**Background**

Wafer makers and research laboratories send single 150 mm silicon wafers from one clean room to another, and keep them on shelves in between. They need a reusable single wafer shipper box. An operator in gloves loads it on a clean bench, and the wafer must be visible without opening the box. The maker is a plastics moulder with a clean packing room.

**Goals**

- Hold one SEMI M1 wafer, 150 ±0.2 mm in diameter and 0.675 mm thick with a 57.5 mm flat, laid in any way round.
- Touch the wafer only in its outer 3 mm. Further in, keep both faces at least 0.8 mm clear.
- Keep the wafer from lifting or rattling when the box is carried or turned over.
- Accept a wafer laid down 1 mm off centre, and let a wand 15 mm wide and 1.5 mm thick enter level beneath it.
- Open and shut with no more than 20 N. Stay open on the bench unaided, and stay shut against a 15 N pull at the front rim.
- Keep dust out, but let air pressure even out during air freight.

**Constraints**

- 50,000 boxes a year.
- A full box carries ten more full boxes, which must not slide or turn. A stack of eleven fits a shelf bay 180 mm wide, 195 mm deep and 215 mm high.
- Empty mass 140 g at most.
- Service at -20 to 60 °C; washing in deionised water with a mild neutral surfactant, drying below 60 °C.
- Bagged and packed in foam in its carton, the box protects the wafer in a 1 m drop.
- No metal, coating or lubricant may face the wafer.
- Each mould may have two slides at most. Assembly is by hand, without power tools or adhesive.

**Design reasoning**

**What the wafer, the stack and the hand ask for**

- The wafer weighs π × 7.5² × 0.0675 cm³ × 2.33 g/cm³ = 28 g, or 0.27 N. Upside down, something must press it on to its support with more than that.
- Ten full boxes at the mass limit weigh 10 × 0.168 kg × 9.81 = 16.5 N. At the 120 g reached here it is 14.5 N.
- The force that shuts the box must not pass through the wafer.

**Fitting a round wafer into the bay**

1. **Two hinged shells.** A loose lid has to be lined up by eye over a bare wafer, and needs a clean place to lie. A hinged lid has a fixed path. The hinge and latch sit at back and front, because the bay is deeper than it is wide. Each projects 7.5 mm from a 160 mm body, giving 160 × 175 mm.

2. **An octagon.** A square body adds about 20 g of panel, the whole mass margin. On a round one, the wall falls back 80 − √(80² − 29.5²) = 5.6 mm at the ends of a 59 mm hinge. The octagon's rounded corners cost only about 0.5 mm there.

3. **Clear polycarbonate (PC), 2 mm thick.** Polypropylene is hazy and turns brittle in the cold. Polystyrene is clear but too brittle for a snap latch. A 2.5 mm wall adds 2 × 21,200 mm² × 0.5 mm × 0.0012 g/mm³ = 25 g, and breaks the mass limit.

**Holding a wafer by its edge**

4. **Seven sloping seats.** A flat floor would touch the wafer's face. The seats start at 73.2 mm radius and slope 4° down inward, so only the wafer's lower edge bears. They stand 45° apart. The wafer's flat spans 2 × asin(28.75/75) = 45°, so it uncovers one whole seat at most. Guides leaning 20° open from 150.8 mm across at the seats to 153.2 mm at the top, and centre a misplaced wafer.

5. **A slot in the eighth place.** It is 20 mm wide at its sill, which lies 2.2 mm below the wafer. A tongue on the lid shuts it.

6. **Four spring leaves in the lid.** With 0.25 mm of moulding error, rigid pads would either leave play or press hard. A separate soft spring is one more piece to wash. Each leaf is 3 mm wide, tapers from 1.3 to 1 mm, and meets the wafer 15.9 mm from its post.
   - Lifted 0.6 mm, one leaf gives about 3 × 2300 × 0.38 × 0.6 / 15.9³ = 0.39 N, so four give 1.6 N.
   - The root sees 0.39 × 15.9 / (3 × 1.3² / 6) = 7 MPa, low enough to hold for months at room temperature; relaxation at 60 °C is to be tested.
   - The tips are spaced so that the flat frees one at most.
   - Eight pads, 0.4 mm above the wafer's edge, catch it in a fall.

**A hinge without a third piece**

7. **Moulded pins and clips.** A thin hinge strip in PC would crack with use, and a metal rod adds a piece. The base has two 2.8 mm pins; the lid has clips with 3 mm bores and 2.4 mm mouths. The mouths face backward when the lid is shut, so it can't lift off. They face down when it stands upright, which is how it is fitted.

8. **Axis 4.5 mm behind the back wall, at half height.** The rims part without rubbing. The clip's lower inner corner, if square, would reach 4.8 mm from the axis and strike the base, so it has a 2.4 mm radius. The axis is 10.15 mm above the bench and the lid's ring 10.15 mm above the axis, so the open lid lies on its ring.

**One latch for one thumb**

9. **A hook under the front tab.** Two side latches would tie the sides down better, but take both hands. With one, a thumb lifts the tab while fingers hold the base's two tabs beside it. The hook engages by 1 mm. If its 1.3 mm arm did all the bending, strain would be 1.5 × 1.3 × 1 / 7.5² = 3.5%, too much for repeated use. So it hangs from a 1.5 mm tab with a window, and tab and skirt bend too. The estimate is then 1.9%; how many openings that allows has to be tested.
   - Springing the hook 1 mm takes about 10.2 N sideways. A press at the tab's very tip also turns the hook in against the catch, and adds (7 − 1.6) / 9.1 = 0.59 of itself to that.
   - With a friction of 0.25, or 14°, lead-ins 35° from upright would take 10.2 × tan 49° / (1 − 0.59 × tan 49°) = 37 N there. So those on hook and catch stand at 18°, and take 10.2 × tan 32° / (1 − 0.59 × tan 32°) = 10 N.

10. **Toes under the front rim.** The foot ring has a radius of 47 mm. A 6 N press on the rim tips the box with 6 × 33 = 198 N mm, against about 70 N mm from its weight. Two toes reach the bench near the rim and take the press. Two more at the back stop the lid if it swings down past the bench edge.

**Dust out, air through**

11. **A lip, not a gasket.** The base's lip stands 1.3 mm up inside the lid's skirt, with 0.3 mm of side gap at its foot. Dust meets a bend, except above the lip at four plugged notches in the skirt, where 0.3 mm gaps run straight in. Air passes.

**Eleven boxes in 215 mm**

12. **Nested stacking.** Eleven boxes of 20.3 mm set one on another need 223 mm. Here ribs under the base stand on the outer ring of the lid below, and the foot ring drops round an inner ring. The pitch is 17.1 mm and the stack about 191 mm. The outer ring, at 58.5 mm radius, brings the load in nearer the skirt than a central pad would. Three 2.5 mm keys enter 4 mm gaps and stop turning.

**Making**

- Both pieces are injection moulded in PC, one cavity each. At about 45 s a shot, 50,000 take 625 hours a year. Thermoforming couldn't form the pins, clips and leaves.
- Base: a straight-pull mould. The pins lie on the parting plane, so no slide is needed.
- Lid: two slides. The leaves lie parallel to the hinge axis, so the slides that form the clip bores also form the room above the leaves. They pass through four notches in the skirt, which plugs on the base fill. The latch window lets steel reach the hook's holding face.
- The walls have 1.5° of draft, and the hook, catch and tongue 3° on their sides. The gates are central and outside, away from the wafer.
- Nothing is bought in.

**Assembly**

1. Cut off the sprues, inspect, wash and dry both shells.
2. Set the base in a nest, seats upward.
3. Hold the lid upright over the pins and press until both clips snap home.
4. Swing the lid, work the latch, then close and bag.

**Check against the brief**

- Wafer any way round: met.
- Wafer visible when shut: met; both shells are clear.
- Contact in the outer 3 mm: met; seats, leaf tips and pads slope away inward, so they bear on the edge.
- Face clearance 0.8 mm: missed above the wafer. The 1.025 mm under the leaves falls to 0.775 mm with 0.25 mm of moulding error, and lid sag takes more, so their undersides must rise by that sag and 0.03 mm at least. Below the wafer it is met; with the wafer centred, 1.07 mm above the floor at 72 mm radius. If the wafer slides 0.85 mm toward a flat that lies beside the slot, seats from 72.4 mm radius would be about 0.3 mm too far in. From 73.2 mm they stay clear. Even the smallest wafer, which has 0.5 mm of play instead of 0.4 and so slides 0.85 × 0.5 / 0.4 = 1.06 mm, brings the part that must stay clear out only to 74.9 − 3 + 1.06 = 72.96 mm, 0.97 mm above the floor. At its far edge it still overlaps the seats by 74.9 − 1.06 − 73.2 = 0.64 mm.
- No lifting or rattling: to be tested. With one leaf freed and 0.25 mm of error, 3 × 0.65 N/mm × 0.35 mm = 0.68 N remains, 2.5 times the weight. But held upside down by its base, the box may gape about 0.5 mm at the sides, having one latch. This stays open: the lift at the leaf tips has to be worked out, and the lid's rim stiffened if it exceeds 0.2 mm, as three leaves need 0.14 mm of the 0.35 mm left to bear the wafer's weight.
- Laid 1 mm off centre: met; 1.5 mm even for the largest wafer.
- Wand: met; 20 × 2.2 mm of room.
- Opening and shutting at 20 N: missed for a press at the tab's very tip, otherwise to be tested. Estimates are 9 to 16 N to open, 3 to 6 N to shut by the rim and 10 N to shut by the tab's very tip. There it would reach 20 N if the friction were 0.45 instead of 0.25. Snap-fit handbooks give PC on PC about 0.6, which means 36 N, so the tab must be shorter or the lead-ins steeper, and the test must include a press at the tip.
- 15 N pull: to be tested; estimated at 19 N or more.
- Stays open: met; the lid lies at 180°.
- Dust and air: to be tested. If dust gets in at the notches, the plugs need a lap behind the skirt. The bag may only be drawn snug. About 85 mbar puts 0.0085 MPa × 21,200 mm² = 180 N on the lid and could bring it down on the wafer.
- Bay: met; 160 × 175 × 191 mm.
- Ten boxes on top: location met by rings and keys; lid sag to be tested.
- Mass: met; 120 g.
- Temperature and washing: to be tested. Alkalis and solvents craze PC and are barred.
- 1 m drop in the carton: to be tested.
- No metal, coating or lubricant: met.
- Slides: met; none and two.
- Hand assembly: no tool or adhesive is needed, but the push that spreads the 2.4 mm mouths over the 2.8 mm pins has to be worked out.
- Volume: met, at the estimated shot time.

design.py (build123d, millimetres) builds the pieces and their assembly, and ends with product, the parts list, where each made piece names the folder of its shop programs. Its other words: bodies: what moves as one, the first standing still; joins: how the copies of a body hold; joints: a tree, each at 0 in the pose drawn; after: joints that move first; holds_by: the pair that keeps a setting, or hand, or load; lifted: off the floor for this move; stops: copies that meet at the end of a range; order: each copy with the way it comes from, and how far; show: about six seconds of the product at work; limbs: a latch, tab or flap that bends as part of its piece; carries: the load of its use; yearly: how many are made in a year; spec: the ratings, loads, sizes and flows of such a product; turn: leaves its place by turning.

FILE: design.py
"""Single-wafer shipper for a 150 mm wafer: two clear polycarbonate mouldings, hinged and latched."""
from math import degrees, radians, sqrt, tan

from build123d import *


# Case
length, width, height = 175, 160, 20.3
flat, reach, seam = width / 2, length / 2, height / 2
corner_r, corner_angle = 20, 22.5
wall, rib, sunk = 2, 1.5, 0.5  # sunk is how far a rib's root lies inside its wall
wall_draft, rib_draft, slide_draft, shut_off, blend = 1.5, 1, 0.5, 3, 0.5
spoke_w, spoke_h, crown_r = 2.8, 0.5, 0.7
back, left, right = 90, 225, 315  # angles of the three stacking keys

# Wafer pocket, for a SEMI M1 wafer of 150 x 0.675 with its flat any way round
wafer_r, wafer_t, wafer_z = 75, 0.675, 8.2
pocket_r, lead_in, guide_arc = 75.4, 20, 12
seat_r, seat_slope, seat_arc = 73.3, 4, 24  # far enough out to clear the wafer's face when it slides toward its flat
lip_h, play = 1.3, 0.3
lip, lip_z = flat - wall - play, seam + lip_h
slot_w, slot_l, sill_z, sill_t, rebate = 20, 23, 6, 2.3, 1.1
flank, step_gap = 15, 0.1  # where the seam steps up or down

# Hold-down: four spring fingers press the wafer's edge on to the seats with five times its weight
post_x, tip_x, finger_y, finger_z = 11.5, 28, 69.8, 9.9  # the tips are so far apart that the wafer's flat frees one at most
finger_w, finger_root_t, finger_tip_t, tip_l, preload = 3, 1.3, 1, 1.6, 0.6
channel_w, channel_h, channel_l, land_x = 4.8, 2.2, 80, 34  # the slides notch the skirt, and plugs on the base fill it
pad_span, pad_slope, pad_arc, pad_angle, pad_gap = (74.2, 76), 10, 5, 32, 0.4  # the pads catch the wafer only in a fall

# Base
floor_z, floor_slope, base_edge_r = 2.5, 6, 1
foot_r, key_w, key_z = 47, 2.5, 0.6
keys = {back: 56, left: 63, right: 63}  # angle: outer radius
toe_l, toe_w, toes = 8, 1.8, ((12, -76), (26, 76.7))
rim_core = (3.5, 1.2)
base_spokes = (10, 45, 135, 170, 270)
tab_r, tab_root_x, tab_tip_x = 5, 13, 15
slant = flat * sqrt(2)  # where the slanted flats would meet the axes

# Lid
top_z, top_slope, lid_edge_r = 15.2, 3, 2.5
ring_r, inner_r, inner_h, pair_gap = 58.5, 45, 2.7, 4
pairs = {back: (44, 63), 210: (44, 63), left: (55.5, 67.5), right: (44, 67.5)}  # angle: inner and outer radius
lid_spokes, spoke_end = (0, 180, 270, *(corner_angle + 45 * k for k in range(8))), 77
ridge_r, ridge_bend_r, ridge_w, ridge_h = 80, 18, 2.5, 0.8
boss_w = 3
bosses = [*((angle, 72.5, 5.5, 0) for angle in (45, 135, 225, 315)),
          (193, 52, 10, 0), (193, 70.5, 5.5, 0), (73, 62.5, 8, 90)]  # angle, radius, length, turn
gate_d, gate_deep = 3, 0.9  # as wide as the sprue's foot

# Hinge
knuckle_l, knuckle_h, knuckle_r = 6, 5, 1.5
hinge_y = reach - knuckle_l / 2
inner_lug, clip_span, outer_lug = (3.5, 11.3), (11.5, 19.5), (22.5, 29.5)
inner_lug_d, clip_l = 3.2, 6.7
bore_d, pin_d, mouth, relief, clip_back, heel_r = 3, 2.8, 2.4, 1.4, 1.8, 2.4
bore_z = seam + (bore_d - pin_d) / 2  # the bore bears under the pin when the rims meet
lying, hanging = 180, 270  # the open lid lies on the bench on its ring; off the bench it hangs plumb against the rear toes

# Latch
latch_w, latch_t, latch_r, window_w = 16.5, 1.5, 3, 8.5
brace_w, brace_t, brace_h = 25, 0.5, 2.5
hook_w, hook_t, hook_y, hook_end_z = 6.5, 1.3, -83, 0.4  # its root blends out short of the window's corners
catch_w, catch_y, catch_z, nose_h, bite = 8, -82.1, 2.8, 0.6, 1
catch_slope = 18  # from upright; the latch shuts with 3 to 6 N on the rim, and about 10 N at the tab's tip
hold_slope = 20  # wedges the rims together, but lets go when the tab is lifted
tooth_y, tooth_z = catch_y + bite, catch_z - bite * tan(radians(hold_slope))
release = 9  # degrees that tab and hook swing to clear the catch


def rise(run, angle):
    return run * tan(radians(angle))


def floor_at(r):
    """Height of the base's underside."""
    return floor_z + rise(r - foot_r, floor_slope)


def top_at(r):
    """Height of the lid's top."""
    return top_z - rise(max(r - ring_r, 0), top_slope)


def over_wafer(r, gap):
    """A point of the cone that passes the wafer's upper edge at that gap."""
    return r, wafer_z + wafer_t + gap + rise(wafer_r - r, pad_slope)


def slot(wider, deeper, rim_z=seam):
    """Section of the tweezer slot, or of what lies round it."""
    side = [(slot_w / 2 + wider + rise(z - sill_z, flank), z) for z in (sill_z - deeper, rim_z)]
    return *side, *((-y, z) for y, z in reversed(side))


def octagon(to_flat):
    with BuildSketch() as outline:
        RegularPolygon(to_flat, 8, major_radius=False, rotation=corner_angle)
        fillet(outline.vertices(), corner_r - flat + to_flat)
    return outline.sketch


def dish(to_flat, rim_z, panel_r, panel_z, slope, edge_r=blend):
    """A drafted octagon, closed by a cone round a flat panel."""
    with BuildPart() as body:
        with BuildSketch(Plane.XY.offset(rim_z)):
            add(octagon(to_flat))
        extrude(amount=panel_z - rim_z)
        draft(body.faces().sort_by(Axis.Z)[1:-1], Plane.XY.offset(rim_z), wall_draft if panel_z > rim_z else -wall_draft)
        with BuildSketch(Plane.XZ):
            Polygon((panel_r, panel_z), (reach, panel_z), (reach, panel_z + rise(reach - panel_r, slope)), align=None)
        revolve(axis=Axis.Z, mode=Mode.SUBTRACT)
        fillet(body.faces().filter_by(GeomType.CONE).sort_by(SortBy.AREA)[-1].outer_wire().edges(), edge_r)
    return body.part


def ring(r, root_z, tip_z, start=0, arc=360):
    root = rib / 2 + rise(abs(tip_z - root_z), rib_draft)
    with BuildPart() as body:
        with BuildSketch(Plane.XZ.rotated((0, 0, start))) as section:
            Polygon((r - root, root_z), (r + root, root_z), (r + rib / 2, tip_z), (r - rib / 2, tip_z), align=None)
            fillet(section.vertices().sort_by_distance((r, tip_z))[:2], blend)
        revolve(axis=Axis.Z, revolution_arc=arc)
    return body.part


def spoke(start_r, end_r, z, slope):
    """A low radial rib on a cone; with a slope past 90 degrees it hangs underneath."""
    with BuildPart() as body:
        middle = ((start_r + end_r) / 2, 0, z + rise((end_r - start_r) / 2, slope))
        with BuildSketch(Plane(middle).rotated((0, -slope, 0)).offset(-sunk)):
            Rectangle(end_r - start_r, spoke_w)
        extrude(amount=sunk + spoke_h, taper=10)
    return body.part


def sector(arc, *section):
    """A seat or pad that follows the wafer's edge."""
    with BuildPart() as body:
        with BuildSketch(Plane.XZ.rotated((0, 0, -arc / 2))):
            Polygon(*section, align=None)
        revolve(axis=Axis.Z, revolution_arc=arc)
    return body.part


def oval(long, wide, tall):
    with BuildPart() as body:
        with BuildSketch():
            SlotOverall(long, wide)
        extrude(amount=tall, taper=rib_draft)
        fillet(body.edges().group_by(Axis.Z)[-1], crown_r)
    return body.part


def gusset(start_r, end_r):
    """A rib that slopes down from the outer ring on both sides."""
    root_z = top_at(end_r) - 0.1
    with BuildPart() as body:
        with BuildSketch(Plane.XZ):
            Polygon((start_r, root_z), (end_r, root_z), (ring_r + 1, height), (ring_r - 1, height), align=None)
        extrude(amount=rib / 2, both=True)
        draft(body.faces().filter_by(Axis.Y), Plane.XY.offset(height), rib_draft)
    return body.part


def ridge():
    """A curved grip ridge that follows a corner."""
    with BuildPart() as body:
        with BuildSketch(Plane.XY.offset(top_at(ridge_r) - sunk)):
            with BuildLine(mode=Mode.PRIVATE):
                path = CenterArc((ridge_r - ridge_bend_r, 0), ridge_bend_r, -corner_angle, 2 * corner_angle)
            SlotArc(path, ridge_w)
        extrude(amount=sunk + ridge_h, taper=rib_draft)
        fillet(body.edges().group_by(Axis.Z)[-1], crown_r)
    return body.part


def channels(wide=channel_w, tall=channel_h):
    """The four ways by which the slides reach over the fingers."""
    with BuildPart() as body:
        with BuildSketch(Plane.YZ.offset(post_x)), Locations((finger_y, seam)):
            Trapezoid(wide, tall, 90 - flank, align=(Align.CENTER, Align.MIN))
        extrude(amount=channel_l, taper=-slide_draft)
        mirror(about=Plane.XZ)
        mirror(about=Plane.YZ)
    return body.part


def plugs():
    """Four teeth on the base's rim fill the notches of the skirt, flush with it."""
    with BuildPart() as body:
        add(dish(flat, seam, ring_r, top_z, -top_slope, lid_edge_r))
        extrude(octagon(lip - wall / 2), amount=height, mode=Mode.SUBTRACT)
        add(channels(channel_w - 2 * play, channel_h - step_gap), mode=Mode.INTERSECT)
    return body.part


def fingers():
    """Four tapered leaves on posts, near the latch and the hinge, where their push bows the lid least."""
    middle, root_z = Plane.XZ.offset(finger_y), top_at(finger_y) - wall + sunk
    back_x, land_z = post_x - rib, seam + channel_h
    with BuildPart() as body:
        with BuildSketch(middle) as side:
            Polygon((back_x, root_z), (back_x, finger_z), (tip_x - tip_l, finger_z), (tip_x - tip_l, sill_z), (tip_x, sill_z),
                    (tip_x, finger_z + finger_tip_t), (post_x, finger_z + finger_root_t), (post_x, root_z), align=None)
            fillet(side.vertices().filter_by_position(Axis.Y, wafer_z, land_z), blend)
        extrude(amount=finger_w / 2, both=True)
        draft(body.faces().filter_by(Axis.Y), Plane.YZ.offset(post_x), slide_draft)
        # The rounded tip slopes, and so touches only the wafer's edge
        with BuildSketch(Plane.XZ):
            Polygon(over_wafer(seat_r - 1, -preload), (seat_r - 1, 0), (flat, 0), over_wafer(flat, -preload), align=None)
        revolve(axis=Axis.Z, mode=Mode.SUBTRACT)
        fillet(body.faces().sort_by(Axis.Z)[0].edges().sort_by(SortBy.LENGTH)[-2:], blend)
        # The roof over the leaf is drafted along it
        with BuildSketch(middle):
            Polygon((back_x, root_z), *((x, land_z + rise(x - post_x, slide_draft)) for x in (back_x, land_x)), (land_x, root_z), align=None)
        extrude(amount=channel_w / 2, both=True)
        mirror(about=Plane.XZ)
        mirror(about=Plane.YZ)
    return body.part


def pin_knuckles():
    """The base's half of one hinge: a pin between two lugs."""
    under_z, lug_w = seam - knuckle_h / 2, outer_lug[1] - outer_lug[0]
    with BuildPart() as body:
        with BuildSketch(Plane.YZ.offset(outer_lug[0])) as lug:
            Polygon((lip - 1, seam), (lip - 1, under_z), (reach - 0.1, under_z), (reach, seam), (reach - 0.1, under_z + knuckle_h),
                    (reach - knuckle_l + 0.1, under_z + knuckle_h), (reach - knuckle_l, seam), align=None)
            fillet(lug.vertices().group_by(Axis.Y)[-1], knuckle_r)
        extrude(amount=lug_w)
        with BuildSketch(Plane.YZ.offset(inner_lug[0])):
            with Locations((hinge_y, seam)):
                Circle(inner_lug_d / 2)
                Rectangle(hinge_y - flat + 1, inner_lug_d / 2, align=Align.MAX)
        extrude(amount=inner_lug[1] - inner_lug[0])
        with Locations(((inner_lug[1] + outer_lug[0]) / 2, hinge_y, seam)):
            Cylinder(pin_d / 2, outer_lug[0] - inner_lug[1], rotation=(0, 90, 0))
        # The outer lug is cored from below
        with BuildSketch(Plane.XY.offset(under_z)), Locations((sum(outer_lug) / 2, hinge_y)):
            Rectangle(lug_w - 2 * wall, knuckle_l - 2 * wall)
        extrude(amount=knuckle_h - wall, taper=wall_draft, mode=Mode.SUBTRACT)
    return body.part


def keyhole():
    """The room in a clip: the bore, a flared mouth toward the back, and a relief that lets the jaws spring but is too narrow for the pin."""
    inner_face = Plane.YZ.offset(clip_span[0])
    with BuildPart() as body:
        with BuildSketch(inner_face):
            with Locations((hinge_y, bore_z)):
                Circle(bore_d / 2)
                SlotOverall(2 * (hinge_y - flat - play - clip_back), relief)
                Rectangle(bore_d / 2, mouth, align=(Align.MIN, Align.CENTER))
                Polygon((bore_d / 2, -mouth / 2), (bore_d + 0.5, -bore_d / 2), (bore_d + 0.5, bore_d / 2), (bore_d / 2, mouth / 2), align=None)
        extrude(amount=clip_span[1] - clip_span[0])
        draft(body.faces().sort_by(Axis.X)[1:-1], inner_face, -slide_draft)
    return body.part


def clip():
    """The lid's half of one hinge. Its mouth points down when the lid stands upright, so the shut lid can't lift off."""
    with BuildPart() as body:
        with BuildSketch(Plane.YZ.offset(clip_span[0])) as section:
            with Locations((flat + play, bore_z)):
                Rectangle(clip_l, knuckle_h, align=(Align.MIN, Align.CENTER))
                fillet(section.vertices().group_by(Axis.X)[-1], blend)
                fillet(section.vertices().sort_by_distance((flat, 0))[0], heel_r)
                Rectangle(wall, knuckle_h / 2, align=(Align.MAX, Align.MIN))
        extrude(amount=clip_span[1] - clip_span[0])
        add(keyhole(), mode=Mode.SUBTRACT)
    return body.part


def hanger(wide, *section):
    """Hook, catch or tongue: a section that hangs from the seam and narrows at the shut-off angle."""
    with BuildPart() as body:
        with BuildSketch(Plane.YZ):
            Polygon(*section, align=None)
        extrude(amount=wide / 2, both=True)
        draft(body.faces().filter_by(Axis.X), Plane.XY.offset(seam), -shut_off)
    return body.part


def make_base():
    with BuildPart() as base:
        # Rim flange with two finger tabs, whose outer edges continue the slanted flats
        with BuildSketch(Plane.XY.offset(seam)) as flange:
            Polygon((0, 0), (tab_root_x, -flat), (tab_tip_x, -reach), (slant - reach, -reach), (slant / 2, -slant / 2), align=None)
            fillet(flange.vertices().group_by(Axis.Y)[0], tab_r)
            mirror(about=Plane.YZ)
            add(octagon(flat))
        extrude(amount=-wall)
        draft(base.faces().sort_by(Axis.Z)[1:-1], Plane.XY.offset(seam), -wall_draft)
        fillet(base.edges().group_by(Axis.Z)[0], base_edge_r)
        # The front toes take the push that shuts the latch, and keep its hook off the bench; the rear ones stop the lid
        with Locations([(side * x, y, seam - sunk) for x, y in toes for side in (-1, 1)]):
            add(oval(toe_l, toe_w, seam - sunk), rotation=(180, 0, 90))
        # Dished floor, with a trough under the tweezer slot, and dust lip
        add(dish(lip, seam, foot_r, floor_z, floor_slope, base_edge_r))
        with Locations((flat - slot_l / 2, 0)):
            add(hanger(slot_l, *slot(sill_t, sill_t)))
        with BuildSketch(Plane.XY.offset(seam)):
            add(octagon(lip))
        extrude(amount=lip_h, taper=10)
        add(dish(lip - wall, lip_z, foot_r, floor_z + wall, floor_slope), mode=Mode.SUBTRACT)
        add(plugs())
        # Seven seats with guides: a steep cone leads the wafer from the top of the lip down on to a shallow one
        root_z, back_r = floor_at(seat_r) + wall - sunk, lip - 0.2
        with PolarLocations(0, 7, 45, 315):
            for arc, r, z in ((seat_arc, seat_r, wafer_z + 0.1), (guide_arc, wafer_r, lip_z)):
                add(sector(arc, (r - sunk, root_z), (back_r, root_z), (back_r, z), (r, z)))
        with BuildSketch(Plane.XZ):
            Polygon(*((r, wafer_z + rise(r - wafer_r, seat_slope)) for r in (seat_r - 1, pocket_r)),
                    (pocket_r + rise(lip_z - wafer_z, lead_in), lip_z), (seat_r - 1, lip_z), align=None)
        revolve(axis=Axis.Z, mode=Mode.SUBTRACT)
        # In the eighth flat tweezers or a wand reach level under the wafer; the lid's tongue lies in a rebate
        with Locations((flat, 0)):
            add(hanger(2 * slot_l, *slot(0, 0, lip_z)), mode=Mode.SUBTRACT)
            add(hanger(2 * (flat - lip), *slot(rebate, rebate)), mode=Mode.SUBTRACT)
        # Foot ring, stacking keys, and the ribs that stand on the ring of the case below
        add(ring(foot_r, floor_z + sunk, 0))
        fillet(base.edges(Select.NEW), blend)
        for angle, end_r in keys.items():
            with PolarLocations((foot_r + end_r) / 2, 1, angle), Locations((0, 0, floor_z + wall)):
                add(oval(end_r - foot_r + 1, key_w, floor_z + wall - key_z), rotation=(180, 0, 0))
        with Locations([Rot(Z=angle) for angle in base_spokes]):
            add(spoke(foot_r, seat_r - 1, floor_z, 180 + floor_slope))
        with Locations((0, 0, floor_z + gate_deep / 2)):
            Cone(gate_d / 2, 0, gate_deep, mode=Mode.SUBTRACT)  # gate mark
        # Catch: a post with a lead-in above a sloping holding face
        nose_z, post_y = catch_z + nose_h, -flat - 0.1
        add(hanger(catch_w, (-flat, seam), (post_y, nose_z + rise(post_y - catch_y, 90 - catch_slope)), (catch_y, nose_z), (catch_y, catch_z),
                   (catch_y + wall, catch_z - rise(wall, hold_slope)), (sunk - lip, floor_at(lip) + sunk), (sunk - lip, seam)))
        # The catch's root and the four plugs are cored from below
        core_x = (flat - wall) * sqrt(2) - finger_y
        with BuildSketch(Plane.XY.offset(seam - wall / 2)):
            with Locations((0, wall - flat), *(Location((x * core_x, y * finger_y), -45 * x * y) for x in (-1, 1) for y in (-1, 1))):
                Rectangle(*rim_core)
        extrude(amount=catch_z - seam, taper=-rib_draft, mode=Mode.SUBTRACT)
        mirror(add(pin_knuckles()), about=Plane.YZ)
    return base.part


def make_lid():
    with BuildPart() as lid:
        add(dish(flat, seam, ring_r, top_z, -top_slope, lid_edge_r))
        add(dish(flat - wall, seam, ring_r, top_z - wall, -top_slope), mode=Mode.SUBTRACT)
        # Spring fingers, eight pads, and the tongue that shuts the tweezer slot
        add(channels(), mode=Mode.SUBTRACT)
        add(fingers())
        root_z = top_at(wafer_r) - wall + sunk
        with PolarLocations(0, 4), Locations(Rot(Z=pad_angle), Rot(Z=-pad_angle)):
            add(sector(pad_arc, (pad_span[1] + 0.1, root_z), (pad_span[0] - 0.1, root_z), *(over_wafer(r, pad_gap) for r in pad_span)))
        with Locations((flat - wall / 2, 0)):
            add(hanger(wall, *slot(rebate - play, rebate - step_gap)))
        fillet(lid.edges().filter_by(Axis.Y).group_by(Axis.Z)[0], blend)
        # The case above stands on the outer ring, with its foot round the inner ring and its keys between the gussets
        for r, tip_z, start, end in ((ring_r, height, left, right), (ring_r, height, right, left + 360), (inner_r, top_z + inner_h, right, right + 360)):
            beside = degrees((pair_gap + rib) / 2 / r)
            add(ring(r, top_z - sunk, tip_z, start + beside, end - start - 2 * beside))
            fillet(lid.edges(Select.NEW), blend)
        for angle, span in pairs.items():
            with PolarLocations(0, 1, angle), GridLocations(0, pair_gap + rib, 1, 2):
                add(gusset(*span))
        # Radial ribs, corner ridges, oval bosses and gate mark
        with Locations([Rot(Z=angle) for angle in lid_spokes]):
            add(spoke(ring_r, spoke_end, top_z, -top_slope))
        with PolarLocations(0, 4, 180 + corner_angle, 180):
            add(ridge())
        for angle, r, long, turn in bosses:
            with PolarLocations(r, 1, angle), Locations((0, 0, top_at(r) - sunk)):
                add(oval(long, boss_w, sunk + ridge_h), rotation=(0, 0, turn))
        with Locations((0, 0, top_z - gate_deep / 2)):
            Cone(0, gate_d / 2, gate_deep, mode=Mode.SUBTRACT)
        # Latch tab on a brace
        with Locations((0, -flat, seam)):
            Box(brace_w, 2 * brace_t, brace_h, align=(Align.CENTER, Align.CENTER, Align.MIN))
        with BuildSketch(Plane.XY.offset(seam)) as tab:
            with Locations((0, -flat)):
                Rectangle(latch_w, reach - flat, align=(Align.CENTER, Align.MAX))
                fillet(tab.vertices().group_by(Axis.Y)[0], latch_r)
        extrude(amount=latch_t, taper=rib_draft)
        # Hook: a tapered spring arm and a tooth with a lead-in, both rounded at the root
        nose_z, throat = tooth_z - nose_h, (hook_y + 0.1, tooth_z + rise(tooth_y - hook_y - 0.1, hold_slope))
        add(hanger(hook_w, (hook_y, seam), (hook_y - hook_t, seam), (hook_y - hook_t + 0.2, hook_end_z),
                   (tooth_y - rise(nose_z - hook_end_z, catch_slope), hook_end_z), (tooth_y, nose_z), (tooth_y, tooth_z), throat))
        roots = (0, *throat), (0, hook_y - hook_t, seam), *((side * hook_w / 2, hook_y - hook_t / 2, seam) for side in (-1, 1))
        fillet([lid.edges().sort_by_distance(root)[0] for root in roots], blend)
        # Window over the tooth; its corners are round, as the tab bends there
        with BuildSketch(Plane.XY.offset(seam)), Locations((0, hook_y)):
            RectangleRounded(window_w, -flat - brace_t - hook_y, blend, align=(Align.CENTER, Align.MIN))
        extrude(amount=brace_h, taper=-rib_draft, mode=Mode.SUBTRACT)
        mirror(add(clip()), about=Plane.YZ)
    return lid.part


if __name__ == "__main__":
    assembly = Compound(children=[
        Location() * make_base(),  # Base-1
        Location() * make_lid(),  # Lid-1
    ])

hinge = {"at": [0, hinge_y, seam], "axis": [-1, 0, 0]}
product = {
    "name": "Single-wafer shipper, 150 mm",
    "yearly": 50000,
    # Virgin PC; both shells are washed in deionised water after degating, which is no step here
    "pieces": {"Base": {"folder": "base", "material": "PC", "finish": "clear"},
               "Lid": {"folder": "lid", "material": "PC", "finish": "clear"}},
    "bodies": {"base": ["Base-1"], "lid": ["Lid-1"]},
    "joins": [["Lid-1", "Base-1", "snap"]],  # the clips snap over the hinge pins, and then turn freely on them
    "joints": [{"name": "open", "type": "hinge", "on": "base", "moves": "lid", **hinge,
                "range": [0, hanging], "after": {"latch": release}, "holds_by": "hand", "lifted": True}],
    "stops": [{"joint": "open", "at": angle, "between": ["Lid-1", "Base-1"]} for angle in (0, hanging)],
    "limbs": [{"name": "latch", "of": "Lid-1", "box": [[-brace_w / 2, -reach - 1, 0], [brace_w / 2, -flat - brace_t - 0.05, seam + brace_h]],
               "at": [0, -flat - brace_t, seam + latch_t / 2], "axis": [-1, 0, 0], "range": [0, release]},
              *({"name": f"{end} {side} spring finger", "of": "Lid-1", "at": [x * post_x, y * finger_y, finger_z + finger_root_t / 2],
                 "box": [[min(x * (post_x + 1), x * (tip_x + 1)), y * finger_y - channel_w / 2, sill_z],
                         [max(x * (post_x + 1), x * (tip_x + 1)), y * finger_y + channel_w / 2, lip_z]],
                 "axis": [0, -x, 0], "range": [0, degrees(preload / (tip_x - tip_l - post_x))]}
                for end, y in (("front", -1), ("rear", 1)) for side, x in (("left", -1), ("right", 1)))],
    "order": [{"put": ["Base-1"]},
              {"put": ["Lid-1"], "turn": {**hinge, "angle": 90}, "from": [0, 0, 1], "travel": 20}],
    "show": [{"move": {"latch": release}, "seconds": 0.5},
             {"move": {"open": 15}, "seconds": 0.5},
             {"move": {"open": lying, "latch": 0}, "seconds": 2},
             {"move": {"open": 15}, "seconds": 2},
             {"move": {"open": 0, "latch": release}, "seconds": 0.7},
             {"move": {"latch": 0}, "seconds": 0.3}],
    "carries": [{"on": ["Lid-1"], "newtons": 15}],  # ten full cases stacked on top
    "spec": {"size": [width, length, height], "grams": 120, "wafer": 150, "range_c": [-20, 60], "celsius": [-20, 60],
             "drop_mm": 1000,  # bagged and packed in foam in its carton, not bare
             "mates": [["Base-1", "wafer pocket 150", [0, 0, wafer_z], [0, 0, 1]]]},
}
